Hi, the police bomb squads we've been talking to want a tracked bomb disposal robot, the tall triangular-track sort that their operators already train on. It needs an arm with a gripper and a camera mast, so that nobody has to walk up to a suspect bag. We'd build about 60 a year and I want each one to cost us under €30,000. Remember that we're a small machining and sheet-metal shop: no money for moulds or dies, and two fitters on assembly.

It has to get through a 700 mm doorway, be no longer than 1.05 m (handles count, the arm doesn't) and weigh under 65 kg, because two people lift it into the van. It should do 3 km/h, climb a 25° ramp and take 80 mm kerbs. The arm must handle 3 kg at full stretch and reach at least 0.9 m past the robot's own front end. It must also pick things off the floor, and grip anything up to 180 mm wide. The main camera should sit at least 0.8 m up and look all round. Their recoilless disruptor has a 25 mm barrel and must clamp to the arm, with its firing lead kept apart from all other wiring.

The squads run 24 V kit. Plan on three hours at an average of 170 W, and on a battery that can be swapped in gloves without tools. It works in rain and gets hosed down afterwards, so IP65. If someone hits the stop button, the arm has to stay where it is, load and all.

# The design

**What the stretched arm asks for**

The hardest case is 3 kg at full stretch, so I start there. To pick off the floor and still reach 0.9 m past the nose, I take an upper arm of 480 mm and a forearm of 530. From the wrist's axis to the grip point is 378 mm with the jaws shut, so the load hangs 1.39 m from the shoulder: 3 × 9.81 × 1.39 = 41 N m. The arm itself, about 8 kg centred some 0.74 m out, adds 58. That makes about 100 N m at the shoulder. The same sum gives about 52 at the elbow and 13 at the wrist.

It mustn't tip either. The shoulder stands 240 mm ahead of the middle and the front axle 337. About that axle, load and arm pull forward with 38 + 51 = 89 N m. Some 31 kg of hull and running gear, centred near the middle, hold back 31 × 9.81 × 0.337 = 102 N m. That alone is only 15% in hand, so a 4 kg steel plate sits inside the stern wall, 740 mm behind that axle, and adds 4 × 9.81 × 0.74 = 29. With 131 N m it works on level ground.

Nose-down on a 25° ramp, with the hull's weight taken 250 mm up, only about 83 N m hold back. Held level, where they pull hardest, arm and load pull with 111 at full stretch and 61 at half. So past 5° of tilt the controller, by its tilt sensor, keeps the grip within 0.7 m of the shoulder. With the arm further out than that, it holds the tracks to a crawl of 0.2 m/s. It doesn't bar them, or a jammed arm would strand the robot beside the bag. But a crawl doesn't stop it tipping: nose-down, with the loaded arm jammed level at full stretch, it goes over at about 16°. How the controller keeps it off such slopes is to be worked out before release.

**Three wheels a side**

The hull is 380 mm wide between two 80 mm tracks. All three wheels of a track carry the same 13-tooth sprocket, so one laser-cut plate serves six places. A bought corded belt of 57 pitches of 42 mm runs round a 674 mm wheelbase and puts the apex 680 mm up.

I could drive the top wheel, but a 160 mm gearmotor up there would stand in the arm's way, or need a chain. The motor goes inside the hull at the low rear wheel. A 250 W brushless motor at 3,000 rpm through 25:1 gives two turns a second: 2 × 546 mm = 1.09 m/s. On a 25° ramp a 62 kg robot needs about 257 N plus 55 of rolling drag. Two tracks at 16 N m give 2 × 16 / 0.087 = 368 N.

The top wheel could stand on a swinging strut to help over steps. That needs another powered joint on each side, and the price says no. The strut is fixed, milled from plate, and the wheel's head rides on two 10 mm rods with an M10 stud to tension the belt. If 20 N press a 587 mm sloping run in by 10 mm, the tension is 20 × 587 / 40 = 293 N. Acetal rollers on sealed bearings carry the lower run.

**Four joints from one pattern**

Turret, shoulder, elbow and wrist need high torque in small barrels, with cables through the middle. A worm gear is cheap, but at about 40% efficiency the elbow's 60 N m would take 60 / (160 × 0.4) = 0.94 N m of motor. The 50 mm motor that fits a 90 mm barrel gives 0.55. Strain wave gears at about 70% manage with that. Complete bought actuators would save work but spend the budget, so I buy gears and frameless motors and turn the cans, shafts and flanges here. One driver board design serves all four joints.

- Shoulder: 1.1 N m × 160 × 0.7 = 123 N m, rated 110, for the 100 needed. The size 25 cup gear carries 140 on average. A crossed roller bearing and a 6813 on the far cheek take the bending.
- Elbow: 0.55 × 160 × 0.7 = 62, rated 60, for 52. The size 20 gear carries 64 on average.
- Wrist: 0.3 × 120 × 0.7 = 25, rated 24, for 13.
- Turret: rated 40. On level ground it only starts and stops the arm. With the arm stretched out sideways on the 25° ramp it would need 100 × sin 25° = 42, so there too the limit of 0.7 m serves, and leaves 21. The arm's tipping load goes into an 80 × 140 slewing ring and not into the reducer.

Each module has a spring-applied brake on the motor shaft. They slip at 128, 96, 36 and 48 N m in the same order, which is above the loads and below what the gears survive (229, 120, 54 and 90). The stop button cuts one line that feeds every arm brake, so the arm holds.

The arm tubes are 54 and 50 mm with 2.5 mm walls, sawn from 6061 and bonded into milled sockets. At 100 N m the upper one sees about 20 MPa. Tripled at its screw holes, that's still 60 against a yield of about 275.

**Roll and grip**

Roll turns on two 6806 bearings, driven through a 231:1 gearmotor and a 54:18 gear pair. It is rated at 10 N m. A 3 kg load centred 100 mm off the axis asks for 3.

The gripper has a Tr10 × 2 screw that moves a bronze crosshead, which works two parallelogram fingers. Simple pivoting jaws would be cheaper but squeeze a pipe out forwards. At 2,060 N on the crosshead each jaw presses with 2,060 × 13.5 / (2 × 111) = 125 N near shut, before friction. The screw holds by itself. Near full opening the links stand almost square to the hand and the same push would give far more, so the board must trim the motor's current there. The full stroke of 24 mm at 2.5 mm/s takes about ten seconds.

**Hull, water and battery**

A hull bolted from plates has long joints to seal. I weld a tub from 5052 instead: one folded 2.5 mm sheet for nose, floor and stern, 3 mm sides, and a 5 mm frame round the top. A welded rim isn't flat, so deck, rear cover and front lid lie on 6 mm foam squeezed to 4. A membrane vent evens out the pressure. Lip seals close the shoulder, elbow, wrist and camera head.

A 25.2 V, 30 Ah pack slides in from the front onto a blind-mate socket, behind a lid with two toes and two over-centre latches. Its 42 cells of 5 Ah, 21 mm across and 70 long, lie in four rows of at most 11 and take 242 × 88 × 70 mm. Clear of the hollows for its straps, the case has 290 × 94 × 98. At the stern it would balance the arm better, but the switches, charging socket and rear camera need that wall.

At 60 a year nothing justifies a mould. Most loaded pieces are milled or turned from aluminium, flat ones laser-cut. The turret's shell, the lamp housing and two small brackets are printed in PA12.

The mast is two sliding tubes, so the camera's height can be set. Its pan and tilt drives are worm-geared, 1 N m each, and hold without power. The arm's cables run through 11 mm bores. The firing lead is one unbroken screened pair from its own plug on the power board to the forearm, and touches no other board and no slip ring contact.

**Putting it together**

The tub is welded, tapped and coated. Then come the stern weight, drives, side frames, struts and wheels. The electronics go in on one tray. Joint modules are built and plugged up on the bench, so the fitters only screw them in and thread cables outward from turret to wrist. Mast and battery follow, and the belts go on last, with the top wheels lowered. Round caps open the elbow and wrist for service, and side covers the shoulder.

**Against the brief**

- Doorway, 700 mm: met, 605 over the strut covers' screws.
- Length, 1.05 m: met, 914 over the handles.
- Mass, 65 kg: about 62 by estimate, with the 4 kg stern weight and the 5 kg battery in. Inside the limit, but with only 3 kg for what the estimate misses, so it's to be weighed.
- 3 km/h: met, 3.9. 25° ramp: met on motor torque; the belt's grip is to be tested.
- 80 mm kerb: to be tested. Stairs are out: the front handle, 146 mm up, stands ahead of the tracks and would hit a 170 mm step first.
- 3 kg at full stretch: met at every joint on level ground. Against tipping, 131 N m stand against 89 with the stern weight in. That's 47% in hand standing still; stopping with the arm out is to be tested. Even at 65 kg and with 3 kg in the gripper, the ramp asks for 282 N plus 60 of drag. That's 342 of the 368 N, and the motors can peak at nearly twice that. Reach past the front: met, 1.06 m to the grip point with the jaws wide open and more when shut. Floor pick-up: met. With the upper arm level the elbow is 468 mm up, and the 530 + 378 = 908 mm beyond it reach the floor once it bends by 31° of its 160°.
- Grip width, 180 mm: met, 200.
- Camera, 0.8 m: met, 0.96 as set and 0.83 with the mast right down. It pans ±175°, and the lens has to cover the last 10°.
- 25 mm barrel: met, the saddles take 24.5 to 26. Recoilless only. Its weight is still to be asked of the squads, and whether it rides along with a full load: with 3 kg at full stretch the shoulder has 10 N m left, enough for 10 / (9.81 × 0.87) = 1.2 kg in the saddles. Firing lead apart from all other wiring: missed. It shares no connector or contact, but lies beside the other cables in the arm's bores. It must get its own path along the outside of the arm. How it's held there and how much slack each joint takes are to be worked out, as the slack may snag and cost some of the turret's swing. Out there the tubes no longer shield it, so what it picks up on that path is to be tested with the radio sending.
- Three hours at 24 V: met, 756 Wh / 170 W = 4.4 h with a fresh pack and 3.6 at 80% usable. Three hours take 3 × 170 / (0.8 × 25.2) = 25.3 Ah, so a 25 Ah pack would just miss them. The 80% is a guess, so it's to be tested with an aged pack.
- Battery without tools: met. In gloves: to be tested. A flat pull strap would leave 11 mm for fingers, and a gloved one takes about 25. So the strap is a longer loop that stands out into the lid's hollow, and leaves 14 + 14 = 28. IP65: to be tested, with the long foam joints as the likeliest leak.
- Arm holds on a stop: met on brake torque; the sag before they bite is to be tested.
- €30,000: not costed. Shared joint parts, one sprocket, the fixed struts and no moulds all serve it, but parts and hours must be priced before release. Whether two fitters can assemble 60 a year isn't shown either; their hours are to be counted on the first robot.

Two more things to mind: the tall tracks stand in the arm's sweep, so the controller has to keep it clear, and the top wheels stand on slim rods and will lean a little under belt tension. How far they lean at the motors' peak, and whether the belt then stays on, has to be worked out; if it's too much, the rods must be thicker.

Still open, as the model that follows doesn't have this change yet:

- Holding up its release: the firing lead's path.

design.py (build123d, millimetres) builds the pieces and their assembly, and ends with product, the parts list, where each made piece names the folder of its shop programs. Part 1 of 5:

FILE: design.py
"""Tracked bomb disposal robot: two triangular tracks, a five-axis arm with a gripper, and a pan-tilt camera mast.

The robot faces -y; +x is its left. Arm pieces are drawn with x along the link, y up and z along the joint, to the robot's right.
Running gear is drawn with z pointing outward from the hull's middle.
"""

import math
from collections import defaultdict, namedtuple
from contextlib import contextmanager
from functools import cache

from build123d import *


def polar(radius, angle, centre=(0, 0)):
    return centre[0] + radius * math.cos(math.radians(angle)), centre[1] + radius * math.sin(math.radians(angle))


def ring(diameter, count, first=0, centre=(0, 0)):
    return [polar(diameter / 2, first + 360 * k / count, centre) for k in range(count)]


def grid(xs, ys):
    return [(x, y) for x in xs for y in ys]


# ---- Threads and fits
PITCH = {2.5: 0.45, 3: 0.5, 4: 0.7, 5: 0.8, 6: 1, 8: 1.25, 10: 1.5, 12: 1.75, 16: 2}
CLEAR = {3: 3.4, 4: 4.5, 5: 5.5, 6: 6.6, 8: 9}
HEAD = {3: 5.5, 4: 7, 5: 8.5, 6: 10, 8: 13}
COUNTERBORE = {3: 6.5, 4: 8, 5: 9.5, 6: 11, 8: 14}
LEAD = 0.5  # lead-in chamfer of bores and spigots
TIGHT = 0.02  # on a shaft that is pressed in
SEAT = 0.01  # off the bore that holds a ball bearing, M7
SLIP = 0.04  # off a spigot that slides in
PAIR_PLAY = 0.05  # on the reamed holes that slide over a pair of dowels
BOND = 0.1  # play of a glued seat
FOAM, FOAM_GAP, FOAM_SPACER = 6, 4, 8  # closed-cell seals of deck and lid, free and squeezed; the spacers at the deck's screws
STUD_HOLE, STUD = 4.2, 8  # self-clinching M3 standoffs
CLINCH_HOLE = 5.4  # self-clinching M4 nuts
PCB = 1.6
GLAND, WIDE_GLAND = 8, 16  # cable glands M8 x 1 and M16 x 1.5
LOOM, FIRING_PAIR, COAX = 4, 3, 1.8  # the arm's three cables
ROW_LANES = {FIRING_PAIR: -3.5, COAX: -0.5, LOOM: 3}  # side by side in a gland and at a board's edge
TUBE_LANES = {FIRING_PAIR: (-2, -0.3), COAX: (0.8, -2.3), LOOM: (3.2, 0.8)}  # bunched in a wire tube

# ---- Tracks and wheels
TRACK_X, TRACK_WIDTH, TRACK_THICK = 245, 80, 10
TRACK_PITCH, TRACK_LINKS, TEETH = 42, 57, 13
TOOTH_HOLE = (20, 12)
LUG_HEIGHT, LUG_GAP = 12, 26
WHEELBASE, AXLE_Z = 674, 100
PITCH_R = TEETH * TRACK_PITCH / (2 * math.pi)
ROOT_R = PITCH_R - TRACK_THICK / 2
SLOPE_RUN = ((TRACK_LINKS - TEETH) * TRACK_PITCH - WHEELBASE) / 2
TOP_Z = AXLE_Z + math.sqrt(SLOPE_RUN**2 - (WHEELBASE / 2) ** 2)
WHEELS = {"rear": (WHEELBASE / 2, AXLE_Z), "top": (0, TOP_Z), "front": (-WHEELBASE / 2, AXLE_Z)}
SPROCKET_THICK, TOOTH_HEIGHT = 6, 10
HUB_D, HUB_HALF, HUB_FLANGE_D, HUB_FLANGE = 40, 15, 66, 7
HUB_SCREWS = ring(53, 4, 45)
AXLE_D, AXLE_LENGTH, AXLE_NOSE_D = 15, 44, 20
ROLLER_D, ROLLER_WIDTH, ROLLER_TIGHT = 50, 22, 0.15  # the acetal grips its bearing up to 70 degrees
CIRCLIP_GROOVE = (31.4, 1.3)  # DIN 472, for a bore of 30
ROLLERS = [(u, AXLE_Z - ROOT_R + ROLLER_D / 2) for u in (-205, 0, 205)]
DRIVE_D, KEY = 25, (8, 7, 25)  # parallel key to DIN 6885
CARRIER_D, CARRIER_END, MOTOR_PLATE = 82, 228, 10
CARRIER_SCREWS = ring(71, 6)
BOSS_D, BOSS_FLANGE, BOSS_PILOT, BOSS_SCREWS = 78, 7, 20, ring(66, 2, 30) + ring(66, 2, -30)
GEARBOX_D, GEARBOX_PILOT, GEARBOX_SHAFT, GEARMOTOR_LENGTH = 60, 40, 14, 160
GEARBOX_SCREWS = ring(52, 4, 45)

# ---- Hull
HULL_X, HULL_Y, HULL_FLOOR, HULL_TOP = 190, 415, 50, 288
SIDE, WRAP, WRAP_BEND = 3, 2.5, 4
INSIDE_X = HULL_X - SIDE
NOSE_Z, NOSE_ANGLE = 260, 34
HULL_LINE = [(-HULL_Y + (HULL_TOP - NOSE_Z) / math.tan(math.radians(NOSE_ANGLE)), HULL_TOP), (-HULL_Y, NOSE_Z), (-HULL_Y, 110), (-395, 78),
             (-345, HULL_FLOOR), (370, HULL_FLOOR), (HULL_Y, 95), (HULL_Y, HULL_TOP)]
FRAME, FRAME_RIM, FRAME_FRONT = 5, 23, HULL_LINE[0][0] + WRAP * math.sin(math.radians(NOSE_ANGLE))
FRAME_HALF = INSIDE_X - FRAME_RIM
FRAME_WINDOWS = [(-FRAME_HALF, FRAME_HALF, -345, -143), (-FRAME_HALF, FRAME_HALF, -97, 308), (-100, FRAME_HALF, 280, 366), (-100, 108, 280, 386)]
COVER_NOTCHES = [(-122, 328), (128, 386)]  # mast and whips stand on the frame's corners, so the cover lifts off between them
DECK, COVER, REAR_COVER, SIDE_COVER, DECK_FRONT, DECK_SEAM = 8, 3, 2, 1.5, -368, -120
DECK_Z = HULL_TOP + FOAM_GAP
COVER_TOP = DECK_Z + REAR_COVER
DECK_SCREWS = grid((-173, 173), (-354, -281, -207, -133)) + grid((-62, 62), (-354, -133))
COVER_SCREWS = grid((-173, 173), range(-107, 305, 68)) + grid((-86, 0, 86), (-107, 399)) + [(173, 369), (-113, 319)]
HATCH_X, HATCH_Z = 145.5, (126.5, 237.5)  # guides the pack with 0.5 all round
LID, LID_Z = 2.5, (115, 255)
LID_SPIGOT, LID_LEDGE, LID_RIM, LID_RIB = 7, 3.5, 3, 8  # behind the skin, a ledge stops on the hull and a spigot fills the hatch
TOE_BAR, LID_TOE, TOE_REACH = 6, 24, 3.5  # two toes hook behind the hatch's lower edge
LID_Y = -HULL_Y - FOAM_GAP
SHELF, SHELF_LIP = 2, 40
BATTERY = (290, 110, 112)
BATTERY_LEAD, BATTERY_KEY = 4, 14  # chamfer round the pack's back; a cut corner keeps it from going in upside down
BATTERY_Z = HATCH_Z[0] + 0.5
BUFFER_D, BUFFER, BUFFER_GAP, BUFFER_STUD = 20, 15, 13, 5  # rubber buffers before and behind the pack, free and squeezed
BUFFERS = grid((-128, 128), (BATTERY_Z + 18,))
BATTERY_Y = LID_Y + LID_SPIGOT + BUFFER_GAP
SHELF_END = BATTERY_Y + BATTERY[2] + BUFFER_GAP + SHELF
GUIDE_Y, GUIDE_LENGTH, GUIDE_HEIGHT = BATTERY_Y + BATTERY[2] / 2, 60, HATCH_Z[1] + SHELF - BATTERY_Z
GUIDE_LINE = [(0, 0), (0, GUIDE_HEIGHT), (-30, GUIDE_HEIGHT)]
SOCKET, SOCKET_TAIL, SOCKET_SPARE = (32, 18), 10, 4  # the plug can go that much deeper than it sits
SHELF_LINE = [(-HULL_Y + WRAP, BATTERY_Z - SHELF), (SHELF_END, BATTERY_Z - SHELF), (SHELF_END, BATTERY_Z + SHELF_LIP)]
SOCKET_SCREWS = grid((-24, 24), (BATTERY_Z + 24,))
LATCH_X, LATCH_Z = 157, 207
LATCH_SCREWS = grid((-20, 20), (-36, 0, 36))
KEEPER_SCREWS = grid((-12, 12), (23,))
HANDLE_D, HANDLE_BEND, HANDLE_SPAN, HANDLE_OUT, HANDLE_Z = 10, 15, 168, 32, 146
HANDLE_FEET, HANDLE_WASHER = grid((-HANDLE_SPAN / 2, HANDLE_SPAN / 2), [0]), 1.6
STERN_HANDLES = grid((-160, 160), [192])  # upright grips and tow eyes, which meet a wall ahead of the stop button
STERN_WEIGHT, STERN_WEIGHT_Z, WEIGHT_SCREWS = (280, 90, 20), 145, grid((-120, 120), (-25, 25))  # balances the arm; it lies behind the gearmotors, under the switches
NOSE_LAMP_X, NOSE_LAMP_FRONT, NOSE_LAMP_TOP, NOSE_EYE_D = 48, -408, 290, 14
NOSE_EYES = grid((-33, -11, 11, 33), (280,))
NOSE_SCREWS, NOSE_WIRE = grid((-44, 44), (24,)), (0, 31)
NOSE_HOLE, NOSE_SLEEVE = 14, (12, 4)  # a rubber sleeve lines the leads' hole: bore, length
RAIL_Y, RAIL_Z, RAIL_HEIGHT, RAIL_THICK = (-190, 400), 272, 38, 8
RAIL_HALF = [(7, 0), (7, 5.5), (RAIL_HEIGHT / 2 - 2.5, 5.5), (RAIL_HEIGHT / 2 - 2.5, 0), (RAIL_HEIGHT / 2, 0), (RAIL_HEIGHT / 2, RAIL_THICK), (4.5, RAIL_THICK), (4.5, 3)]
RAIL_SECTION = RAIL_HALF + [(-y, z) for y, z in RAIL_HALF[::-1]]
RAIL_SCREWS = grid((-170, 105, 380), (RAIL_Z,))
STERN_Z, PANEL_HOLE = 215, 22
STERN_X = {"stop": -80, "key": -25, "camera": 20, "arming": 65, "charge": 110}
HULL_VENT, HULL_VENT_Z = 12, 260  # a membrane vent M12 x 1 evens out the sealed hull's pressure
GUARD_D, GUARD_HEIGHT, GUARD_FLOOR = 64, 36, 2  # stands 4 proud of the stop button
TRAY, TRAY_X, TRAY_Y, MOUNT_HEIGHT = 2, 130, (-85, 270), 15
TRAY_Z = HULL_FLOOR + WRAP + MOUNT_HEIGHT
TRAY_MOUNTS = grid((-116, 116), (-71, 256))
FUSE_SCREWS = grid((-34, 34), (0,))
MINUS_STUDS, XT30_PITCH = (-21, -7, 7, 21), 5
TRAY_UNITS = {"Contactor": ((-75, -30), grid((-29, 29), (0,))), "Main fuse": ((-75, 60), FUSE_SCREWS), "Board fuse": ((-75, 92), FUSE_SCREWS), "Arm fuse": ((-75, 124), FUSE_SCREWS),
              "Minus bar": ((-75, 28), FUSE_SCREWS), "Controller": ((50, 75), grid((-61, 61), (0,))), "Track driver": ((0, 200), grid((-86, 86), (-35, 35)))}
POWER_BOARD, POWER_AT, POWER_HOLES = (130, 100), (40, -28), grid((-60, 60), (-45, 45))
POWER_PLUGS = {"battery": (-44, 42), "charge": (-23, 42), "switched": (-2, 42), "arm": (36, 42), "firing": (26, 24), "controller": (58, 0),
               "key": (-50, -44), "stop": (-40, -44), "coil": (-30, -44), "enable": (-20, -44), "nose": (0, -44), "arming": (20, -44), "mast": (40, -44)}
RADIO, RADIO_AT, RADIO_SCREWS = (160, 100, 58), (0, 212), grid((-87, 87), (-35, 35))
RADIO_PLUG, RADIO_WIRE = (58, 32), (98, 122)
WHIPS = {"Long whip": (140, 398), "Short whip": (-173, 399)}
MAST_SOCKET = (-148, 296)

# ---- Side frames and struts
SIDE_FRAME, SIDE_FRAME_TOP, SIDE_FRAME_HALF, SIDE_FRAME_STEP = 6, 182, 110, (60, 8)
SIDE_FRAME_SCREWS = grid((-96, 96), (84,)) + grid((-180, 180), (68,))
WING = [(200, 62, 20), (96, 132, 20), (96, 70, 20)]  # with the boss of an outer roller, these circles span its wing
STRUT_Z, STRUT_TOP, STRUT_X = 110, 386, (261, 299)
STRUT_HUB_D, STRUT_NECK_D, STRUT_PILOT, STRUT_HALF, STRUT_STEP, STRUT_FLOOR = 100, 80, 30, 33, 293, 14
STRUT_SCREWS = ring(56, 4, 45, (0, STRUT_Z))
STRUT_COVER_SCREWS = grid((0,), (STRUT_Z, 200, 316))
ROD_D, ROD_X, ROD_LENGTH, ROD_SPOTS = 10, 274, 230, (-19, 19)
ROD_CLAMP_Z = 368
HEAD_X, HEAD_HALF, HEAD_BOTTOM, ROD_TOP = (266, 296), 27, 520, 552
TENSION_LENGTH, TENSION_TOP, TENSION_X = 170, 528, 288  # outboard of the rods, where a spanner has room

# ---- Joint modules: strain wave reducer, frameless motor, brake, an encoder and a driver
Module = namedtuple("Module", "body flange circle screw reach output out_circle out_screw stator stack air brake")
MODULES = {25: Module(85, 99, 92, 4, 49, 62, 46, 6, 78, 18, 46, 50),
           20: Module(70, 82, 76.5, 3, 39, 50, 38, 4, 50, 20, 30, 39),
           17: Module(62, 74, 68.5, 3, 21, 44, 32, 4, 50, 14, 30, 37)}
TURRET_REACH = 25  # the turret's size 20 reducer has no output bearing, and its brake is that of size 17
# Shoulder and elbow are built from cup-type gear sets: the circular spline's width, the cup's boss and the output face from its back, the output bearing's width, the screws
GearSet = namedtuple("GearSet", "spline boss face bearing circle long_screw boss_circle boss_screw boss_bore")
GEAR_SETS = {25: GearSet(10, 34, 46, 18.5, 75, 40, 30, 6, 20), 20: GearSet(7.5, 29, 38, 16.5, 62, 30, 24, 5, 16)}
CUP_BOSS, GEAR_PILOT, GENERATOR = 3, 1.5, 8
REDUCER_FLANGE, CAN_FLANGE, MOUNT_RING, STATOR_Z = 5, 4, 7, 7
ROTOR_D, BRAKE_BORE, ROTOR_FLAT, WIRE_TUBE_D, WIRE_TUBE_WALL = 17, 16, 0.6, 12, 0.5
ROTOR_FLOAT = 0.2  # room behind the rotor's rear bearing, which slides in its seat
TUBE_BUSH = (13.1, WIRE_TUBE_D + 0.1, 10)  # centres the wire tube's free end in the rotor's shaft: outside, bore, length
PILOT, DOWEL, DOWEL_IN = 2.5, 3, 5  # a link sits on its reducer's output by a pilot, and a dowel clocks it
ENCODER_RING, ENCODER_SUNK = (21, 13, 4), 0.9  # the joint's only magnet near the board: about 40 to 110 mT at the sensor
BRAKE_LENGTH, BRAKE_DISC, BRAKE_PLATE, BRAKE_EAR, POST = 13, (9.5, 11.5), 37, 2.5, 14
POSTS = ring(44, 3, 90)
BRAKE_LEAD, LEAD_IN, LEAD_OUT = 285, 270, 150
UNDER_PLUGS = {"phases": (19.5, 9), "halls": polar(25.5, 146), "brake": polar(26, 302)}  # mouths of the side-entry sockets under the board
JOINT_BOARD_D, JOINT_BOARD_BORE, JOINT_BOARD_FLAT = 66, 22, 27
BRIDGE_AT, GAP_PAD = (12, 21.5), (14, 8)  # at shoulder and elbow, a soft pad leads the motor bridge's heat into the cover: width, free thickness
CAP, CAP_SPIGOT, CAP_SCREW, CAP_ANGLES = 3, 12, 4.5, range(60, 360, 60)  # the link takes the sixth screw's place
CAP_GROOVE, CAP_MOUTH = (8.4, 10.5), (0.8, 6.8, 1.2)  # the O-ring lies behind the screws; it passes their holes in a wider mouth, and goes up a ramp

# ---- Turret and arm
TURRET_Y, TURRET_R, TURRET_FLAT, DRUM_BOTTOM, DRUM_TOP = -240, 112, 96, 2, 106
SHOULDER_Z, EAR_R, EAR_BLEND, SLOT_HALF = 168, 56, 48, 31.5
EAR_SCREWS = ring(105.6, 4, 0)[:3] + grid((-42, 42), (-44,))
BASE_Z, BASE_TOP, BASE_HALF, SLEW_PILOT = 16, 28, 92, 3
TURRET_FACE = TURRET_REACH - DECK  # where the base meets its reducer's output
LEG_X, LEG_Y, ARCH_Z, TOE = (62, 93), (38, 50), 108, (80, 72, 14)  # each cheek stands on two legs; their toes' outer x and y, and height
TOE_SCREWS, TOE_DOWELS, TOE_DOWEL = grid((-71, 71), (-64, 64)), grid((-85, 85), (-44, 44)), 5
SHELL_SCREWS = grid((-44, 44), (50 - SHOULDER_Z, 92 - SHOULDER_Z))
SLEW = (80, 140, 15)  # crossed roller bearing: bore, outside, width
SLEW_OUTER, SLEW_INNER = ring(126, 8), ring(92, 6, 30)
TURRET_WIRE, DRUM_WALL, DRUM_SEAM, DRUM_PLAY = (-77, 0), 2.5, 150, 0.3
RING_D, RING_LENGTH, RING_FLANGE, RING_ROTOR, COUPLING = 33, 40, 1.6, 20, (15, 9)  # the turret's through-bore slip ring
VENT_D, VENT_HOLE = 9, 6
UPPER_ARM, FOREARM, FOREARM_Z = 480, 530, -68
UPPER_TUBE_D, FORE_TUBE_D, TUBE_WALL, SOCKET_WALL, SOCKET_FLOOR = 54, 50, 2.5, 3, 47
HUB_R, HUB_SOCKET, HUB_SOCKET_FLOOR = 50, 100, 56
HUB_WEB, HUB_WIRE_Z, HUB_RELIEFS, WIRE_WAY = -26.5, -18.5, ring(82, 20, 9)[2:-2], 12
TRUNNION_D, TRUNNION_END, TRUNNION_FLOOR, TRUNNION_BEARING = 65, 46, 4, (33.5, 43.5)
ELBOW_R, ELBOW_Z, ELBOW_SOCKET, FORE_ELBOW_Z, FORE_SOCKET, BLEND = 45, (-35, 32), 80, (-97, -36), 85, 4
ELBOW_MOUNT_Z, FORE_WIRE_Z = -27, -78.5
LINER, HUB_LINER, ELBOW_LINER = (WIRE_WAY + 0.1, 11), 48, 6  # nylon tube in the wire ways: outside and bore; lengths
TUBE_SCREW = 15  # from a socket's mouth
WEB = 6  # under the screws of a joint's output
COLLAR_D, COLLAR_LENGTH, COLLAR_FLOOR, COLLAR_FLANGE = 57, 40, 6, 12
COLLAR_SCREWS, COLLAR_DOWELS = grid((-24.5, 24.5), (-18.5, 18.5)), grid((-19, 19), [0])  # the screws stand outside the bonded socket
HOUSING_LENGTH, HOUSING_HALF, HOUSING_Z = 240, 29, (-91, -45)
HOUSING_POCKET, HOUSING_WAY, HOUSING_WIRE_Z, HOUSING_SLEEVE = (-222, -55), 18, FOREARM_Z - 3, 18
DRUM_R, DRUM_Z, WRIST_MOUNT_Z = 41, (-112, -40), -58
WRIST_SEAL, WRIST_BOSS = (78, 70, 4), 52  # lip seal: outside, bore, width; the boss that its running ring is bonded on
HOUSING_COVER_X, HOUSING_COVER, HOUSING_SCREWS = (-235, -43), 2, grid((-228.5, -48.5), (0,))
FIRING_SOCKET_X, FIRING_EXIT, HOSE_CLIP_X, CABLE_CLAMP_X = -130, 100, 125, 168
HOLDERS_X, HOLDER_THICK, HOLDER_FOOT, HOLDER_BORE, HOLDER_NIP = (-232, -48), 14, 12, 26, 1.5
HOLDER_AT, HOLDER_SCREWS, HOLDER_SPAN = (-127, 52), (-58, -78), 18

# ---- Wrist and gripper
BOX_X, BOX_HALF, BOX_Z, BOX_FRONT = (-112, 72), 28, (-38, 40), 75
BOX_ROOM_X, BOX_WALL, BOX_CORNER = (-107, 44), 4, 8.5
BOX_SCREWS = grid((-108, 47.5), (-24, 24))
ROLL_Z, ROLL_BEARINGS, ROLL_BEARING = 1, (47, 63), (30, 42, 7)
FRONT_SCREWS = grid((-22, 22), (-30, 32))
GEAR_MODULE, GEAR_TEETH, PINION_TEETH, GEAR_X, BACKLASH = 0.8, 54, 18, (28, 36), 0.06
PINION_ANGLE, SPINDLE_FLAT = 65, 120
PINION_AT = polar(GEAR_MODULE * (GEAR_TEETH + PINION_TEETH) / 2, PINION_ANGLE)
NEEDLE, NEEDLES_X = (8, 12, 10), (44, 60)  # two HK0810 carry the pinion: bore, outside, width
NEEDLE_SEAT = NEEDLE[1] - 0.03  # R6, as a drawn cup needs in light metal
PINION_X, PINION_BORE, PINION_KEY = (26.3, 39, 43.7), 6.2, 2  # its back, its bore's bottom, its shoulder
SMALL_MOTOR_D, ROLL_MOTOR_LENGTH, BRACKET_X = 22, 82, (18, 26)
SMALL_MOTOR_SCREWS = ring(17, 2, 155, PINION_AT)
BRACKET_SCREWS = (24, 34)
SPINDLE_X, SPINDLE_BORE, FLANGE_D, FLANGE_X = -12, 23, 50, (75.5, 80.5)
GRIP_MOTOR_X = 16  # behind it, the spindle holds its plug and the slack to mate that outside
FLANGE_CIRCLE, FLANGE_ANGLES = 40, (63, 117, 243, 297)
FLANGE_SCREWS = [polar(FLANGE_CIRCLE / 2, a) for a in FLANGE_ANGLES]
SLIP_RING_D, SLIP_RING_X, SLIP_HOLDER_X, SLIP_SCREWS = 18, (-56, -20), (-34, -22), grid((-28,), (-16, 16))
PICATINNY_X, PICATINNY_Z, PICATINNY_SCREWS, PICATINNY_PITCH = (-95, 65), 4, (-80, 10), 10
WRIST_CAMERA, WRIST_CAMERA_AT, WRIST_CAMERA_TILT = (78, 44, 46), (-4, 73, -17), -15
WRIST_CAMERA_SCREWS = grid((-8, 12), (-9,))
WRIST_GLAND = (-91, -14)
TWIN_BOARD, TWIN_HOLES, TWIN_PLUGS, TWIN_X = (50, 44), grid((-21, 21), (-18, 18)), (8.5, 17), -76
TWIN_VIDEO, TWIN_BRAKE = (-20.5, -11.5), (20.5, -4)
PALM_X, PALM_HALF, PALM_WINDOW = (83, 88), 8, 23.5
OUTER_PIVOT, INNER_PIVOT, LINK, LINK_R, LINK_THICK, LINK_PLAY = (108, 30), (136, 14), 112, 8, 4, 0.2
TAIL, TAIL_ANGLE, LINK_OPEN = 18, -137.5, 89
PIN_D, BUSH_D, CROSSHEAD_HALF = 6, 8, 7.5
JAW_FACE, JAW_X, JAW_SCREWS, PAD, PAD_LENGTH = -38.7, (92, 187), (102, 120), 3, 17
VEE_X, VEE_WIDTH, VEE_DEPTH = 159, 20, 4  # a cross groove between the pads keeps a pipe from swinging

# ---- Mast and head
MAST, MAST_TUBES, MAST_JOINT, MAST_TOP = (-156, 367), ((36, 2.5), (30, 2)), 670, 858
MAST_UPPER_LENGTH, MAST_FOOT_HEIGHT, MAST_COLLAR_HALF, MAST_COIL = 280, 42, 18, 90
MAST_LUG, MAST_SCREW_R, MAST_SCREW_ANGLES = -90, 32, (48, 140, 315)
MAST_SCREWS = [polar(MAST_SCREW_R, a) for a in MAST_SCREW_ANGLES]
MAST_HOLES = [polar(MAST_SCREW_R, a + MAST_LUG, MAST) for a in MAST_SCREW_ANGLES]
MAST_SLOT, MAST_PIN_Z = (60, 235), 9  # keys the upper tube and keeps it captive
PAN_SOCKET, PAN_BASE_D, PAN_Z, PAN_PLUG_Z, SHAFT_D = 32, 62, 898, -20, 15
HEAD_BOX, HEAD_FLOOR, HEAD_WALL, TILT_Z = (74, 70, 105), 15, 9, 62
HEAD_SEAL, HEAD_BEARING_IN, PAN_COLLAR = 3, 3.5, 18  # a lip seal closes each bore outboard of its 6802
HEAD_SCREWS, HEAD_BOARD_Z = grid((-33, 33), (5, 100)), 74
SERVO_SCREWS, SERVO_HEIGHT, SERVO_SET, SERVO_MOTOR = [(-12, -12), (12, 12)], 20, 24, 46
SHAFT_END, CASE_GAP, CASE_SET = 47, 1, 42.5
CAMERA_HALF, CAMERA_Z, LENS_X, CAMERA_RECESS, LENS_RING = 25, (-39, 48), -2.5, 1.5, 35
CAMERA_SCREWS, BLOCK_SCREWS = [(-21, -21), (21, 21), (-21, 21), (21, -21)], grid((LENS_X,), (-9, 9))
LAMPS, LAMP_D, LAMP_Z, BEZEL_R, BEZEL = [(53, 11), (73, -10)], 22, (-25, 48), 14, 6

# ---- The pose, in degrees
TURRET_POSE, SHOULDER_POSE, ELBOW_POSE, WRIST_POSE, ROLL_POSE, LINK_POSE, TILT_POSE = 3, 36, -87, -1, -28, 76, 22

# ---- Planes that features stand on
ACROSS_X, ACROSS_Y = Plane.YZ, Plane.XZ  # their normals are +x and -y
FROM_ABOVE = Plane((0, 0, 0), (1, 0, 0), (0, 1, 0))  # normal +y; its own y is -z
NOSE = Plane((0, -HULL_Y, NOSE_Z), (1, 0, 0), (0, -math.sin(math.radians(NOSE_ANGLE)), math.cos(math.radians(NOSE_ANGLE))))
EAR = Plane((0, 0, SHOULDER_Z), (0, -1, 0), (-1, 0, 0))
CENTRE, CUT, ADD = ((0, 0),), Mode.SUBTRACT, Mode.ADD


# ======== Features ========
def outline(*corners):
    """A polygon; a corner's third number is its radius."""
    with BuildSketch() as sketch:
        Polygon(*[c[:2] for c in corners], align=None)
        for x, y, radius in [c for c in corners if len(c) > 2]:
            fillet(sketch.vertices().sort_by_distance((x, y, 0))[0], radius)
    return sketch.sketch


def oblong(x0, x1, y0, y1, radius=0):
    return outline(*[(x, y, radius) if radius else (x, y) for x, y in ((x0, y0), (x1, y0), (x1, y1), (x0, y1))])


def wrapped(*circles):
    """What a string stretched round the circles (x, y, radius) encloses; they are given anticlockwise."""
    spans = []
    for a, b in zip(circles, circles[1:] + circles[:1]):
        out = math.degrees(math.atan2(b[1] - a[1], b[0] - a[0]) - math.acos((a[2] - b[2]) / math.dist(a[:2], b[:2])))
        spans.append((polar(a[2], out, a), polar(b[2], out, b), out))
    with BuildSketch() as sketch:
        with BuildLine():
            for (start, end, out), (following, _, onward), circle in zip(spans, spans[1:] + spans[:1], circles[1:] + circles[:1]):
                Line(start, end)
                ThreePointArc(end, polar(circle[2], out + (onward - out) % 360 / 2, circle), following)
        make_face()
    return sketch.sketch


def slab(sketch, z0, z1, on=Plane.XY, mode=ADD):
    extrude(on.offset(min(z0, z1)) * sketch, amount=abs(z1 - z0), dir=on.z_dir, mode=mode)


def block(x0, x1, y0, y1, z0, z1, radius=0, on=Plane.XY, mode=ADD):
    slab(oblong(x0, x1, y0, y1, radius), z0, z1, on, mode)


def rod(d, z0, z1, at=CENTRE, on=Plane.XY, mode=ADD):
    with Locations(*[on.location * Pos(x, y, (z0 + z1) / 2) for x, y in at]):
        Cylinder(d / 2, abs(z1 - z0), mode=mode)


def hole(d, z0, z1, at=CENTRE, on=Plane.XY):
    rod(d, z0, z1, at, on, CUT)


def hexagon(flats, z0, z1, at=CENTRE, on=Plane.XY, mode=ADD):
    for spot in at:
        slab(outline(*ring(flats / math.cos(math.pi / 6), 6, 0, spot)), z0, z1, on, mode)


def turn(*corners, at=CENTRE, on=Plane.XY, mode=ADD):
    """A profile of (diameter, z) revolved; a corner's third number is its chamfer."""
    points = []
    for before, corner, after in zip(corners[-1:] + corners[:-1], corners, corners[1:] + corners[:1]):
        here = Vector(corner[0] / 2, corner[1])
        points += [here + (Vector(o[0] / 2, o[1]) - here).normalized() * corner[2] for o in (before, after)] if len(corner) > 2 else [here]
    profile = outline(*[(p.X, p.Y) for p in points])
    for x, y in at:
        place = on.location * Pos(x, y)
        revolve(place * Plane.XZ.location * profile, Axis(place.position, on.z_dir), mode=mode)


def seat(d, mouth, bottom, at=CENTRE, on=Plane.XY):
    """A bore with a lead-in at its mouth."""
    turn((0, mouth), (d + 2 * LEAD, mouth), (d, mouth + math.copysign(LEAD, bottom - mouth)), (d, bottom), (0, bottom), at=at, on=on, mode=CUT)


def tapped(size, mouth, bottom, at=CENTRE, on=Plane.XY):
    """A blind tapped hole; its core hole goes two pitches further."""
    hole(size, mouth, bottom, at, on)
    hole(round(size - PITCH[size] + 0.01, 1), bottom, bottom + math.copysign(2 * PITCH[size], bottom - mouth), at, on)


def reamed(d, mouth, bottom, at=CENTRE, on=Plane.XY):
    """A blind reamed hole; its pilot hole goes 1 further."""
    hole(d, mouth, bottom, at, on)
    hole(round(d - 0.2 + 0.01, 1), bottom, bottom + math.copysign(1, bottom - mouth), at, on)


def sunk(size, face, through, at=CENTRE, on=Plane.XY):
    """A clearance hole, countersunk for ISO 10642."""
    top = round(2.24 * size + 0.1, 1)
    turn((0, face), (top, face), (CLEAR[size], face + math.copysign((top - CLEAR[size]) / 2, through - face)), (CLEAR[size], through), (0, through), at=at, on=on, mode=CUT)


def radial(angle, z=0):
    """The plane on the z axis whose normal points outward at that angle."""
    return Plane((0, 0, z), (*polar(1, angle + 90), 0), (*polar(1, angle), 0))


def folded(line, thickness, radius):
    """The section of a sheet whose outer face follows the line, turning left at each bend."""
    ways = [(Vector(b) - Vector(a)).normalized() for a, b in zip(line, line[1:])]
    lefts = [Vector(-w.Y, w.X) for w in ways]
    inner = [Vector(p) + (a + b) * (thickness / (1 + a.dot(b))) for p, a, b in zip(line, lefts[:1] + lefts, lefts + lefts[-1:])]
    inner = [(p.X, p.Y) for p in inner]
    return outline(line[0], *[(*p, radius + thickness) for p in line[1:-1]], line[-1], inner[-1], *[(*p, radius) for p in inner[-2:0:-1]], inner[0])


def gear_outline(teeth):
    """Involute teeth, 20 degrees, with a tooth on +x."""
    pitch, pressure = GEAR_MODULE * teeth / 2, math.radians(20)
    base, tip, root = pitch * math.cos(pressure), pitch + GEAR_MODULE, pitch - 1.25 * GEAR_MODULE

    def half(radius):
        angle = math.acos(min(base / radius, 1))
        return math.degrees((math.pi * GEAR_MODULE / 2 - BACKLASH) / (2 * pitch) + math.tan(pressure) - pressure - math.tan(angle) + angle)

    start = max(base, root)
    flank = (start, (start + tip) / 2, tip)
    with BuildSketch() as sketch:
        with BuildLine():
            for middle in [360 * k / teeth for k in range(teeth)]:
                for side in (-1, 1):
                    ThreePointArc(*[polar(r, middle + side * half(r)) for r in flank])
                    if root < base:
                        Line(polar(root, middle + side * half(base)), polar(base, middle + side * half(base)))
                Line(polar(tip, middle - half(tip)), polar(tip, middle + half(tip)))
                Line(polar(root, middle + half(start)), polar(root, middle + 360 / teeth - half(start)))
        make_face()
    return sketch.sketch


# ======== Standard parts ========
@cache
def make_screw(standard, size, length):
    key = {3: 2, 4: 2.5, 5: 3, 6: 4, 8: 5, 10: 6}[size]
    tip = [(size, -length + 0.12 * size), (0.77 * size, -length), (0, -length)]
    with BuildPart() as screw:
        if standard == "ISO4762":
            turn((0, size), (HEAD[size], size, 0.1 * size), (HEAD[size], 0), (size, 0), *tip)
            hexagon(key * 1.25, 0.45 * size, size, mode=CUT)
        elif standard == "ISO7380":
            turn((0, 0.55 * size), (0.95 * size, 0.55 * size), (1.6 * size, 0.3 * size), (1.9 * size, 0.08 * size), (1.9 * size, 0), (size, 0), *tip)
            hexagon(key, 0.2 * size, size, mode=CUT)
        elif standard == "ISO10642":
            turn((0, 0), (2.24 * size, 0), (size, -0.62 * size), *tip)
            hexagon(key, -0.44 * size, 0, mode=CUT)
        else:
            turn((0, 0), (size, 0), *tip)
            if standard == "ISO4026":
                hexagon(size / 2, -0.39 * length, 0, mode=CUT)
    return screw.part


@cache
def make_tapping_screw():
    with BuildPart() as screw:
        turn((0, 2.4), (3.6, 2.4), (5.5, 1.4), (5.5, 0), (2.9, 0), (2.9, -7.2), (0.6, -9.5), (0, -9.5))
        block(-1.4, 1.4, -0.4, 0.4, 1.2, 2.4, mode=CUT)
        block(-0.4, 0.4, -1.4, 1.4, 1.2, 2.4, mode=CUT)
    return screw.part


@cache
def make_nut(size, flats, height):
    with BuildPart() as nut:
        hexagon(flats, 0, height)
        hole(size, 0, height)
    return nut.part


@cache
def make_ring(outside, bore, length):
    """Washers, bushes, seals, magnet rings, standoffs and plain lengths of tube."""
    with BuildPart() as part:
        rod(outside, 0, length)
        if bore:
            hole(bore, 0, length)
    return part.part


def make_bearing(bore, outside, width, which):
    between = bore + 0.32 * (outside - bore)
    return make_ring(between, bore, width) if which == "inner" else make_ring(outside, between + 0.4, width)


@cache
def make_e_clip(groove, outside, thickness):
    with BuildPart() as clip:
        rod(outside, 0, thickness)
        hole(groove, 0, thickness)
        block(0, outside, -0.42 * groove, 0.42 * groove, 0, thickness, mode=CUT)
    return clip.part


@cache
def make_o_ring(bore):
    with BuildPart() as seal:
        Torus(bore / 2 + 0.75, 0.75)
    return seal.part


@cache
def make_key():
    with BuildPart() as key:
        with BuildSketch():
            SlotOverall(KEY[2], KEY[0])
        extrude(amount=KEY[1])
    return key.part


@cache
def make_dowel(d, length):
    with BuildPart() as dowel:
        turn((0, 0), (d, 0, 0.1 * d), (d, length, 0.1 * d), (0, length))
    return dowel.part


@cache
def make_post():
    with BuildPart() as post:
        hexagon(5, 0, POST)
        rod(3, -6, 0)
        hole(3, POST - 7, POST)
    return post.part


@cache
def make_rubber_mount():
    with BuildPart() as mount:
        rod(20, 0, MOUNT_HEIGHT)
        hole(4, 0, 6.5)
        hole(4, MOUNT_HEIGHT - 6.5, MOUNT_HEIGHT)
    return mount.part


@cache
def make_m12_socket():
    """Panel socket to IEC 61076-2-101, with its keyed mouth."""
    with BuildPart() as socket:
        rod(12, -6, 10)
        hexagon(15, 0, 3)
        hole(8, 2, 10)
        block(3, 4.5, -0.7, 0.7, 2, 10)
    return socket.part


@cache
def make_m12_plug(angled):
    with BuildPart() as plug:
        if angled:
            rod(15, 4, 20)
            rod(13, -34, 0, [(0, 13)], ACROSS_X)
        else:
            turn((0, 4), (15, 4), (15, 15), (13, 15), (13, 32), (8, 41), (0, 41))
        hole(12, 4, 10)
    return plug.part


@cache
def make_clinch_nut():
    with BuildPart() as nut:
        turn((4, -0.9), (CLINCH_HOLE, -0.9), (CLINCH_HOLE, 0), (7.9, 0), (7.9, 2), (4, 2))
    return nut.part


@cache
def make_circlip():
    with BuildPart() as clip:
        rod(CIRCLIP_GROOVE[0], 0, 1.2)
        hole(26, 0, 1.2)
        block(0, 20, -3, 3, 0, 1.2, mode=CUT)
    return clip.part


@cache
def make_gland(thread, height, *leads):
    """Its cap nut is drawn tight, with the seal closed on the leads (diameter, place along y)."""
    with BuildPart() as gland:
        turn((0, -6), (thread, -6), (thread, 4), (thread + 2.5, 4), (thread + 2.5, height, 2), (0, height))
        hexagon(thread + 3, 0, 3)
        hexagon(thread + 3, 4, height - 3)
        for d, y in leads:
            hole(d, -6, height, [(0, y)])
        hole(0.7 * thread, -6, 4)
    return gland.part


@cache
def make_buffer():
    with BuildPart() as buffer:
        rod(BUFFER_D, 0, BUFFER)
        rod(4, -BUFFER_STUD, 0)
    return buffer.part


@cache
def make_vent():
    with BuildPart() as vent:
        turn((0, -SIDE_COVER), (VENT_HOLE - 2 * BOND, -SIDE_COVER, 0.3), (VENT_HOLE - 2 * BOND, 0), (VENT_D, 0), (VENT_D, 2.5, 0.8), (0, 2.5))
    return vent.part


@cache
def make_hull_vent():
    with BuildPart() as vent:
        turn((0, -10), (HULL_VENT, -10, LEAD), (HULL_VENT, 0), (16, 0), (16, 6, 1), (0, 6))
        hexagon(17, 0, 3)
    return vent.part


# ======== Hull ========
def pack_section(play):
    """The battery's outline, with its keyed corner."""
    x, low, high = BATTERY[0] / 2 + play, BATTERY_Z - play, BATTERY_Z + BATTERY[1] + play
    return outline((-x, low, 5), (x, low, 5), (x, high - BATTERY_KEY, 5), (x - BATTERY_KEY, high, 5), (-x, high, 5))


@cache
def make_hull_wrap():
    """Nose, floor and stern from one sheet."""
    with BuildPart() as wrap:
        slab(folded(HULL_LINE, WRAP, WRAP_BEND), -INSIDE_X, INSIDE_X, ACROSS_X)
        slab(pack_section(BATTERY_Z - HATCH_Z[0]), HULL_Y - WRAP, HULL_Y, ACROSS_Y, CUT)
        hole(CLINCH_HOLE, -WRAP, 0, [(s * LATCH_X + x, y) for s in (-1, 1) for x, y in KEEPER_SCREWS], NOSE)
        hole(CLEAR[3], -WRAP, 0, NOSE_SCREWS, NOSE)
        hole(NOSE_HOLE, -WRAP, 0, [NOSE_WIRE], NOSE)
        hole(CLEAR[4], HULL_FLOOR, HULL_FLOOR + WRAP, TRAY_MOUNTS)
        hole(PANEL_HOLE + 0.4, -HULL_Y, -HULL_Y + WRAP, grid(STERN_X.values(), [STERN_Z]), ACROSS_Y)
        hole(HULL_VENT + 0.3, -HULL_Y, -HULL_Y + WRAP, [(0, HULL_VENT_Z)], ACROSS_Y)
        hole(CLEAR[6], -HULL_Y, -HULL_Y + WRAP, [(x, z + u) for x, z in STERN_HANDLES for u, _ in HANDLE_FEET], ACROSS_Y)
        hole(CLEAR[6], -HULL_Y, -HULL_Y + WRAP, [(x, STERN_WEIGHT_Z + y) for x, y in WEIGHT_SCREWS], ACROSS_Y)
    return wrap.part


@cache
def make_hull_side():
    """x runs along the robot, y is the height."""
    with BuildPart() as side:
        slab(outline(HULL_LINE[0], *[(*p, WRAP_BEND + WRAP) for p in HULL_LINE[1:-1]], HULL_LINE[-1]), 0, SIDE)
        hole(47.5, 0, SIDE, [WHEELS["rear"]])
        hole(CLEAR[6], 0, SIDE, [(WHEELBASE / 2 + x, AXLE_Z + y) for x, y in CARRIER_SCREWS])
        hole(CLEAR[5], 0, SIDE, [(x - WHEELBASE / 2, AXLE_Z + y) for x, y in BOSS_SCREWS] + SIDE_FRAME_SCREWS)
        hole(BOSS_PILOT + 0.3, 0, SIDE, [WHEELS["front"]])
        hole(CLEAR[8], 0, SIDE, STRUT_SCREWS)
        hole(CLINCH_HOLE, 0, SIDE, RAIL_SCREWS)
    return side.part


def frame_windows(thickness):
    for window in FRAME_WINDOWS:
        block(*window, 0, thickness, 12, mode=CUT)


def cover_notches(thickness):
    for x, y in COVER_NOTCHES:
        block(*sorted((x, 2 * x)), y, 2 * y, 0, thickness, 6, mode=CUT)


@cache
def make_deck_frame():
    """Closes the tub's rim."""
    with BuildPart() as frame:
        block(-INSIDE_X, INSIDE_X, FRAME_FRONT, HULL_Y - WRAP, 0, FRAME)
        frame_windows(FRAME)
        hole(4, 0, FRAME, DECK_SCREWS + COVER_SCREWS + MAST_HOLES)
        hole(10, 0, FRAME, WHIPS.values())
    return frame.part


@cache
def make_deck_gasket():
    """Thick and soft enough to follow the welded rim."""
    with BuildPart() as gasket:
        block(-HULL_X, HULL_X, DECK_FRONT, HULL_Y, 0, FOAM)
        frame_windows(FOAM)
        cover_notches(FOAM)
        hole(FOAM_SPACER, 0, FOAM, DECK_SCREWS + COVER_SCREWS)
    return gasket.part


@cache
def make_deck():
    joint, centre = MODULES[20], [(0, TURRET_Y)]
    with BuildPart() as deck:
        block(-HULL_X, HULL_X, DECK_FRONT, DECK_SEAM, 0, DECK, 3)
        rod(SLEW[1] + 8, DECK, DECK - 1 + SLEW_PILOT, centre)
        seat(SLEW[1], DECK - 1 + SLEW_PILOT, DECK - 1, centre)
        seat(joint.body, 0, DECK, centre)
        for s in (-1, 1):
            block(s * 76, s * 162, -343, -145, 0, 5.5, 12, mode=CUT)
        hole(joint.screw, 0, DECK, ring(joint.circle, 8, 22.5, centre[0]))
        hole(5, 0, DECK, [(x, TURRET_Y + y) for x, y in SLEW_OUTER])
        sunk(4, DECK, 0, DECK_SCREWS)
    return deck.part


@cache
def make_rear_cover():
    with BuildPart() as cover:
        block(-HULL_X, HULL_X, DECK_SEAM + 0.5, HULL_Y, 0, REAR_COVER, 3)
        cover_notches(REAR_COVER)
        hole(CLEAR[4], 0, REAR_COVER, COVER_SCREWS)
        hole(CLINCH_HOLE, 0, REAR_COVER, [(RADIO_AT[0] + x, RADIO_AT[1] + y) for x, y in RADIO_SCREWS])
        hole(30, 0, REAR_COVER, [RADIO_AT])
        hole(12.3, 0, REAR_COVER, [MAST_SOCKET])
        hole(GLAND + 0.3, 0, REAR_COVER, [RADIO_WIRE])
    return cover.part


@cache
def make_accessory_rail():
    """x runs along the robot; the grooved face looks along +z."""
    with BuildPart() as rail:
        slab(outline(*RAIL_SECTION), *RAIL_Y, ACROSS_X)
        hole(CLEAR[4], 0, 3, [(x, 0) for x, _ in RAIL_SCREWS])
    return rail.part


@cache
def make_stern_weight():
    """A length of flat bar; z = 0 lies on the stern wall's inner face."""
    length, height, thick = STERN_WEIGHT
    with BuildPart() as weight:
        block(-length / 2, length / 2, -height / 2, height / 2, -thick, 0)
        tapped(6, 0, -12, WEIGHT_SCREWS)
    return weight.part


@cache
def make_battery_shelf():
    """Its front edge backs the hull where the lid stops."""
    (front, under), x, z, middle = SHELF_LINE[0], SOCKET[0] / 2 + 0.5, SOCKET[1] / 2 + 0.5, SOCKET_SCREWS[0][1]
    with BuildPart() as shelf:
        slab(folded(SHELF_LINE, SHELF, SHELF), -INSIDE_X, INSIDE_X, ACROSS_X)
        for s in (-1, 1):
            block(s * 15, s * 125, front + 28, SHELF_END - 24, under, BATTERY_Z, 10, mode=CUT)
        for toe, _ in HANDLE_FEET:
            block(toe - LID_TOE / 2 - 2, toe + LID_TOE / 2 + 2, front, front + TOE_BAR + 3, under, BATTERY_Z, mode=CUT)
        hole(CLINCH_HOLE, -SHELF_END, -SHELF_END + SHELF, SOCKET_SCREWS + BUFFERS, ACROSS_Y)
        block(-x, x, middle - z, middle + z, -SHELF_END, -SHELF_END + SHELF, 2, ACROSS_Y, CUT)
    return shelf.part


@cache
def make_pack_guide():
    """Stands on the shelf, and holds the pack sideways and down."""
    half = GUIDE_LENGTH / 2
    with BuildPart() as guide:
        slab(folded(GUIDE_LINE, SHELF, SHELF), -half, half, ACROSS_X)
        block(14 - half, half - 14, 22, GUIDE_HEIGHT - 20, 0, SHELF, 8, ACROSS_Y, CUT)
    return guide.part


@cache
def make_battery():
    """z points out of the hull's nose from the pack's front."""
    with BuildPart() as battery:
        slab(pack_section(0), -BATTERY[2], 0)
        chamfer(battery.faces().sort_by(Axis.Z)[0].edges(), BATTERY_LEAD)
        top, middle, level = BATTERY_Z + BATTERY[1], BATTERY[2] / 2, BATTERY_Z + BATTERY[1] / 2
        block(-60, 60, middle - 35, middle + 35, top - 16, top, 8, FROM_ABOVE, CUT)
        block(-60, 60, middle - 12.5, middle + 12.5, top - 3, top - 1, on=FROM_ABOVE)  # a carrying strap over its centre of mass
        block(-45, 45, level - 28, level + 28, -14, 0, 8, mode=CUT)
        block(-45, 45, level - 8, level + 8, -14, 16)  # and a loop to pull it out by, which stands out into the lid's hollow
        block(-43, 43, level - 8, level + 8, -14, 14, mode=CUT)
        block(-13, 13, SOCKET_SCREWS[0][1] - 6, SOCKET_SCREWS[0][1] + 6, -BATTERY[2] - BUFFER_GAP, -BATTERY[2])
    return battery.part


def latch_screws():
    return [(s * LATCH_X + x, LATCH_Z + y) for s in (-1, 1) for x, y in LATCH_SCREWS]


@cache
def make_battery_socket():
    x, y = SOCKET[0] / 2, SOCKET[1] / 2
    with BuildPart() as socket:
        block(-31, 31, -y, y, 0, 3, 3)
        block(-x, x, -y, y, -SOCKET_TAIL, BUFFER_GAP - SOCKET_SPARE, 2)
        block(-13.1, 13.1, -6.1, 6.1, -SOCKET_SPARE, BUFFER_GAP, mode=CUT)
        hole(CLEAR[4], 0, 3, [(u, 0) for u, _ in SOCKET_SCREWS])
    return socket.part


def lid_ledge(play=0):
    """It lies on the hull all round the hatch, and has an ear at each inner latch screw above it."""
    x, low, high = BATTERY[0] / 2 + LID_LEDGE + play, BATTERY_Z - LID_LEDGE - play, BATTERY_Z + BATTERY[1] + LID_LEDGE + play
    side = [(x, low, 8), (x, high + 7, 6), (130 - play, high + 7, 4), (123 - play, high, 8)]
    return outline(*side, *[(-u, *rest) for u, *rest in side[::-1]])

@cache
def make_front_lid():
    """A push on the handle goes through two ribs and the ledge into the hull."""
    low, high, pad, foot, end = BATTERY_Z + LID_RIM, BATTERY_Z + BATTERY[1] - LID_RIM, HANDLE_Z + LID_TOE / 2, HANDLE_SPAN / 2, LATCH_X - 25
    buffer = BUFFERS[1][0] - BUFFER_D / 2 - 1
    inner, outer = [[(foot + s * (LID_TOE / 2 + 1), low, 6.5), (foot + s * (LID_TOE / 2 + 1), pad, 2), (foot + s * LID_RIB / 2, pad, 6.5), (foot + s * LID_RIB / 2, high, 8)] for s in (-1, 1)]
    with BuildPart() as lid:
        block(-INSIDE_X, INSIDE_X, *LID_Z, 0, LID, 4)
        slab(lid_ledge(), -FOAM_GAP, 0)
        rod(9, -FOAM_GAP, 0, [p for p in latch_screws() if abs(p[0]) > LATCH_X])
        slab(pack_section(0), -LID_SPIGOT, -FOAM_GAP)
        with BuildSketch() as pockets:
            add(outline((0, low), *inner, (0, high)))
            add(outline(*outer[::-1], (buffer, low, 6.5), (buffer, pad, 2), (end, pad, 6.5), (end, high, 8)))
            mirror(about=Plane.YZ)
        slab(pockets.sketch, -LID_SPIGOT, 0, mode=CUT)
        hole(CLEAR[6], -LID_SPIGOT, LID, [(x, HANDLE_Z) for x, _ in HANDLE_FEET])
        hole(4, -LID_SPIGOT, LID, latch_screws())
        tapped(4, -LID_SPIGOT, -0.8, BUFFERS)
    return lid.part


@cache
def make_toe_bar():
    """Lies under the handle's screws, and takes a pull on the handle to the inside of the hull."""
    near, far, tip, top = (HANDLE_SPAN - LID_TOE) / 2, (HANDLE_SPAN + LID_TOE) / 2, HATCH_Z[0] - TOE_REACH - HANDLE_Z, LID_TOE / 2
    side = [(near, top - 8, 4), (near, tip, 3), (far, tip, 3), (far, top, 8)]
    with BuildPart() as bar:
        slab(outline(*side, *[(-x, *rest) for x, *rest in side[::-1]]), 0, TOE_BAR)
        sunk(6, 0, TOE_BAR, HANDLE_FEET)
    return bar.part


@cache
def make_lid_gasket():
    with BuildPart() as gasket:
        block(-HATCH_X - 13, HATCH_X + 13, LID_Z[0] + 0.5, LID_Z[1] - 0.5, 0, FOAM, 6)
        slab(lid_ledge(0.5), 0, FOAM, mode=CUT)
    return gasket.part


@cache
def make_handle():
    with BuildPart() as handle:
        with BuildLine(Plane.XZ) as path:
            FilletPolyline((-HANDLE_SPAN / 2, 0), (-HANDLE_SPAN / 2, HANDLE_OUT), (HANDLE_SPAN / 2, HANDLE_OUT), (HANDLE_SPAN / 2, 0), radius=HANDLE_BEND)
        with BuildSketch():
            with Locations((-HANDLE_SPAN / 2, 0)):
                Circle(HANDLE_D / 2)
        sweep(path=path.line)
        tapped(6, 0, 10, HANDLE_FEET)
    return handle.part


@cache
def make_latch():
    """Over-centre latch on the lid's face, its bail hooked over the keeper."""
    face = Plane((0, LID_Y - LID, LATCH_Z), (1, 0, 0), (0, -1, 0))
    bail = [face.to_local_coords(NOSE.from_local_coords((0, v, w))) for v, w in ((13, 7.2), (13, 3), (16, 3), (16, 10), (-6, 10), (-4, 7.2))]
    with BuildPart() as latch:
        slab(outline((-42, 2), (40, 2), (40, 15), (-20, 15), (-60, 19), (-61, 16), (-42, 12)), -11, 11, ACROSS_X)
        block(-11, 11, -60, 60, 0, 20, 10, mode=Mode.INTERSECT)
        block(-26, 26, -46, 44, 0, 2, 4)
        for s in (-1, 1):
            block(s * 11, s * 13, -40, 34, 2, 11)
            for y in range(-28, 15, 14):
                block(y - 4, y + 4, 4.5, 8.5, s * 11, s * 13, 1.5, ACROSS_X, CUT)
        rod(7, -14, 14, [(26, 9)], ACROSS_X)
        slab(outline(*[(p.Y, p.Z) for p in bail[:5]], (26, 13), (26, 10), (bail[5].Y, bail[5].Z)), -14, 14, ACROSS_X)
        hole(CLEAR[4], 0, 2, LATCH_SCREWS)
    return latch.part


@cache
def make_keeper():
    with BuildPart() as keeper:
        block(-19, 19, 9, 29, 0, 2, 2)
        block(-16, 16, 9, 13, 2, 7)
        hole(CLEAR[4], 0, 2, KEEPER_SCREWS)
    return keeper.part


@cache
def make_nose_lamp_housing():
    slope = math.tan(math.radians(NOSE_ANGLE))
    foot, back = NOSE_Z + (NOSE_LAMP_FRONT + HULL_Y) * slope, -HULL_Y + (NOSE_LAMP_TOP - 2 - NOSE_Z) / slope
    with BuildPart() as housing:
        slab(outline((NOSE_LAMP_FRONT, foot), (back, NOSE_LAMP_TOP - 2), (back, NOSE_LAMP_TOP), (NOSE_LAMP_FRONT, NOSE_LAMP_TOP, 2)), -NOSE_LAMP_X, NOSE_LAMP_X, ACROSS_X)
        block(-40, 40, NOSE_LAMP_FRONT + 8, -382, NOSE_Z, NOSE_LAMP_TOP - 2.5, mode=CUT)
        hole(NOSE_EYE_D + 0.3, -NOSE_LAMP_FRONT - 6, -NOSE_LAMP_FRONT, NOSE_EYES, ACROSS_Y)
        hole(9, -NOSE_LAMP_FRONT - 9, -NOSE_LAMP_FRONT, NOSE_EYES, ACROSS_Y)
        hole(2.3, 0, 9, NOSE_SCREWS, NOSE)
    return housing.part


@cache
def make_nose_eye():
    with BuildPart() as eye:
        turn((0, -6), (NOSE_EYE_D, -6), (NOSE_EYE_D, 0), (16, 0), (16, 1), (11, 1), (7, 2.2), (0, 2.6))
    return eye.part


@cache
def make_panel_unit(head, out, depth):
    """A switch, socket or camera for a 22 mm hole."""
    with BuildPart() as unit:
        turn((0, -depth), (PANEL_HOLE, -depth), (PANEL_HOLE, 0), (28, 0), (28, 4), (20, 4), (20, out / 2), (head, out / 2), (head, out, 2), (0, out))
    return unit.part


@cache
def make_stop_guard():
    with BuildPart() as guard:
        turn((PANEL_HOLE + 0.4, 0), (GUARD_D - 8, 0), (GUARD_D, GUARD_HEIGHT), (GUARD_D - 6, GUARD_HEIGHT), (GUARD_D - 14, GUARD_FLOOR), (PANEL_HOLE + 0.4, GUARD_FLOOR))
    return guard.part


@cache
def make_electronics_tray():
    with BuildPart() as tray:
        block(-TRAY_X, TRAY_X, *TRAY_Y, 0, TRAY, 6)
        hole(CLEAR[4], 0, TRAY, TRAY_MOUNTS)
        hole(CLINCH_HOLE, 0, TRAY, [(at[0] + x, at[1] + y) for at, screws in TRAY_UNITS.values() for x, y in screws])
        for window in ((-70, 70, 162, 238), (5, 95, 42, 135), (-10, 90, -65, 9), (-98, -52, 0, 145)):
            block(*window, 0, TRAY, 10, mode=CUT)
        hole(STUD_HOLE, 0, TRAY, [(POWER_AT[0] + x, POWER_AT[1] + y) for x, y in POWER_HOLES])
    return tray.part


def unit_foot(screws, half_width):
    reach = max(x for x, _ in screws) + 6
    block(-reach, reach, -half_width, half_width, 0, 3, 4)
    hole(CLEAR[4], 0, 3, screws)


@cache
def make_contactor():
    with BuildPart() as contactor:
        unit_foot(TRAY_UNITS["Contactor"][1], 14)
        rod(44, 0, 48)
        rod(6, 48, 60, grid((-10, 10), [0]))
    return contactor.part


@cache
def make_fuse():
    with BuildPart() as fuse:
        unit_foot(FUSE_SCREWS, 12)
        block(-27, 27, -12, 12, 3, 20, 3)
        rod(5, 20, 28, grid((-15, 15), [0]))
    return fuse.part


@cache
def make_minus_bar():
    with BuildPart() as bar:
        unit_foot(FUSE_SCREWS, 12)
        block(-28, 28, -9, 9, 3, 16, 3)
        rod(5, 16, 28, grid(MINUS_STUDS, [0]))
    return bar.part


@cache
def make_controller():
    with BuildPart() as controller:
        unit_foot(TRAY_UNITS["Controller"][1], 45)
        block(-54, 54, -45, 45, 3, 32, 4)
        for x in (-40, -20, 0, 20, 40):
            block(x - 7, x + 7, -30, -20, 26, 32, mode=CUT)
    return controller.part


@cache
def make_track_driver():
    with BuildPart() as driver:
        unit_foot(TRAY_UNITS["Track driver"][1], 50)
        block(-79, 79, -50, 50, 3, 28, 3)
        for x in range(-70, 71, 14):
            block(x - 1.5, x + 1.5, -28, 28, 28, 38)
        block(-60, 60, 34, 46, 28, 38)
        block(-30, 30, -46, -34, 28, 38)
    return driver.part


@cache
def make_radio():
    with BuildPart() as radio:
        unit_foot(RADIO_SCREWS, RADIO[1] / 2)
        block(-RADIO[0] / 2, RADIO[0] / 2, -RADIO[1] / 2, RADIO[1] / 2, 3, RADIO[2] - 4, 5)
        block(-RADIO[0] / 2 - 1, RADIO[0] / 2 + 1, -RADIO[1] / 2 - 1, RADIO[1] / 2 + 1, RADIO[2] - 4, RADIO[2], 6)
        turn((31.6, 0), (36, 0), (36, 1.15), (31.6, 1.15), mode=CUT)  # for an O-ring 32 x 1.5
        rod(26, -12, 0)
        rod(12, 0, RADIO[1] / 2 + 10, [RADIO_PLUG], ACROSS_Y)
    return radio.part


@cache
def make_whip(top, coils):
    """A whip on its bulkhead thread, which ends in a coax socket, with a loading coil at each of the heights given."""
    with BuildPart() as whip:
        turn((0, -16), (10, -16), (10, 0), (16, 0), (16, 24), (9, 30), (9, 70), (5, 74), (3.5, top - 10), (6, top - 10), (6, top), (0, top))
        for z in coils:
            rod(9, z, z + 36)
    return whip.part


@cache
def make_power_board():
    with BuildPart() as board:
        block(-POWER_BOARD[0] / 2, POWER_BOARD[0] / 2, -POWER_BOARD[1] / 2, POWER_BOARD[1] / 2, 0, PCB)
        hole(3.2, 0, PCB, POWER_HOLES)
    return board.part


@cache
def make_twin_board():
    with BuildPart() as board:
        block(-TWIN_BOARD[0] / 2, TWIN_BOARD[0] / 2, -TWIN_BOARD[1] / 2, TWIN_BOARD[1] / 2, 0, PCB)
        hole(3.2, 0, PCB, TWIN_HOLES)
    return board.part


# ======== Running gear ========
def track_point(s):
    """Place and outward direction (degrees) on the track's pitch line, s along it from under the front wheel."""
    s %= TRACK_LINKS * TRACK_PITCH
    hubs, lean = [WHEELS[k] for k in ("front", "rear", "top", "front")], math.degrees(math.acos(WHEELBASE / 2 / SLOPE_RUN))
    outs = (-90, 90 - lean, 90 + lean, 270)
    for start, end, out, onward in zip(hubs, hubs[1:], outs, outs[1:]):
        run, wrap = math.dist(start, end), math.radians(onward - out) * PITCH_R
        if s <= run:
            return polar(s, out + 90, polar(PITCH_R, out, start)), out
        if s <= run + wrap:
            angle = out + math.degrees((s - run) / PITCH_R)
            return polar(PITCH_R, angle, end), angle
        s -= run + wrap


def tooth_angle(wheel):
    """Where one of a sprocket's teeth points, so that they all stand in the track's holes."""
    holes = [track_point((k + 0.5) * TRACK_PITCH) for k in range(TRACK_LINKS)]
    return min(holes, key=lambda h: round(math.dist(h[0], WHEELS[wheel]), 3))[1]


@cache
def make_track():
    def row(shift, *corners):
        with BuildSketch() as sketch:
            for at, out in [track_point((k + shift) * TRACK_PITCH) for k in range(TRACK_LINKS)]:
                add(Pos(*at) * Rot(0, 0, out) * outline(*corners))
        return sketch.sketch

    half, skin, cleat = TRACK_WIDTH / 2, TRACK_THICK / 2, AXLE_Z - PITCH_R
    lugs = row(0, (0, -10), (0, 10), (-skin - LUG_HEIGHT, 4), (-skin - LUG_HEIGHT, -4))
    with BuildPart() as track:
        slab(wrapped(*[(*p, ROOT_R + TRACK_THICK) for p in WHEELS.values()]), -half, half)
        slab(wrapped(*[(*p, ROOT_R) for p in WHEELS.values()]), -half, half, mode=CUT)
        slab(row(0, (0, -6), (cleat, -3), (cleat, 3), (0, 6)), -half, half)
        slab(lugs, LUG_GAP / 2, half)
        slab(lugs, -half, -LUG_GAP / 2)
        along = TOOTH_HOLE[0] / 2
        slab(row(0.5, (-8, -along), (8, -along), (8, along), (-8, along)), -TOOTH_HOLE[1] / 2, TOOTH_HOLE[1] / 2, mode=CUT)
    return track.part
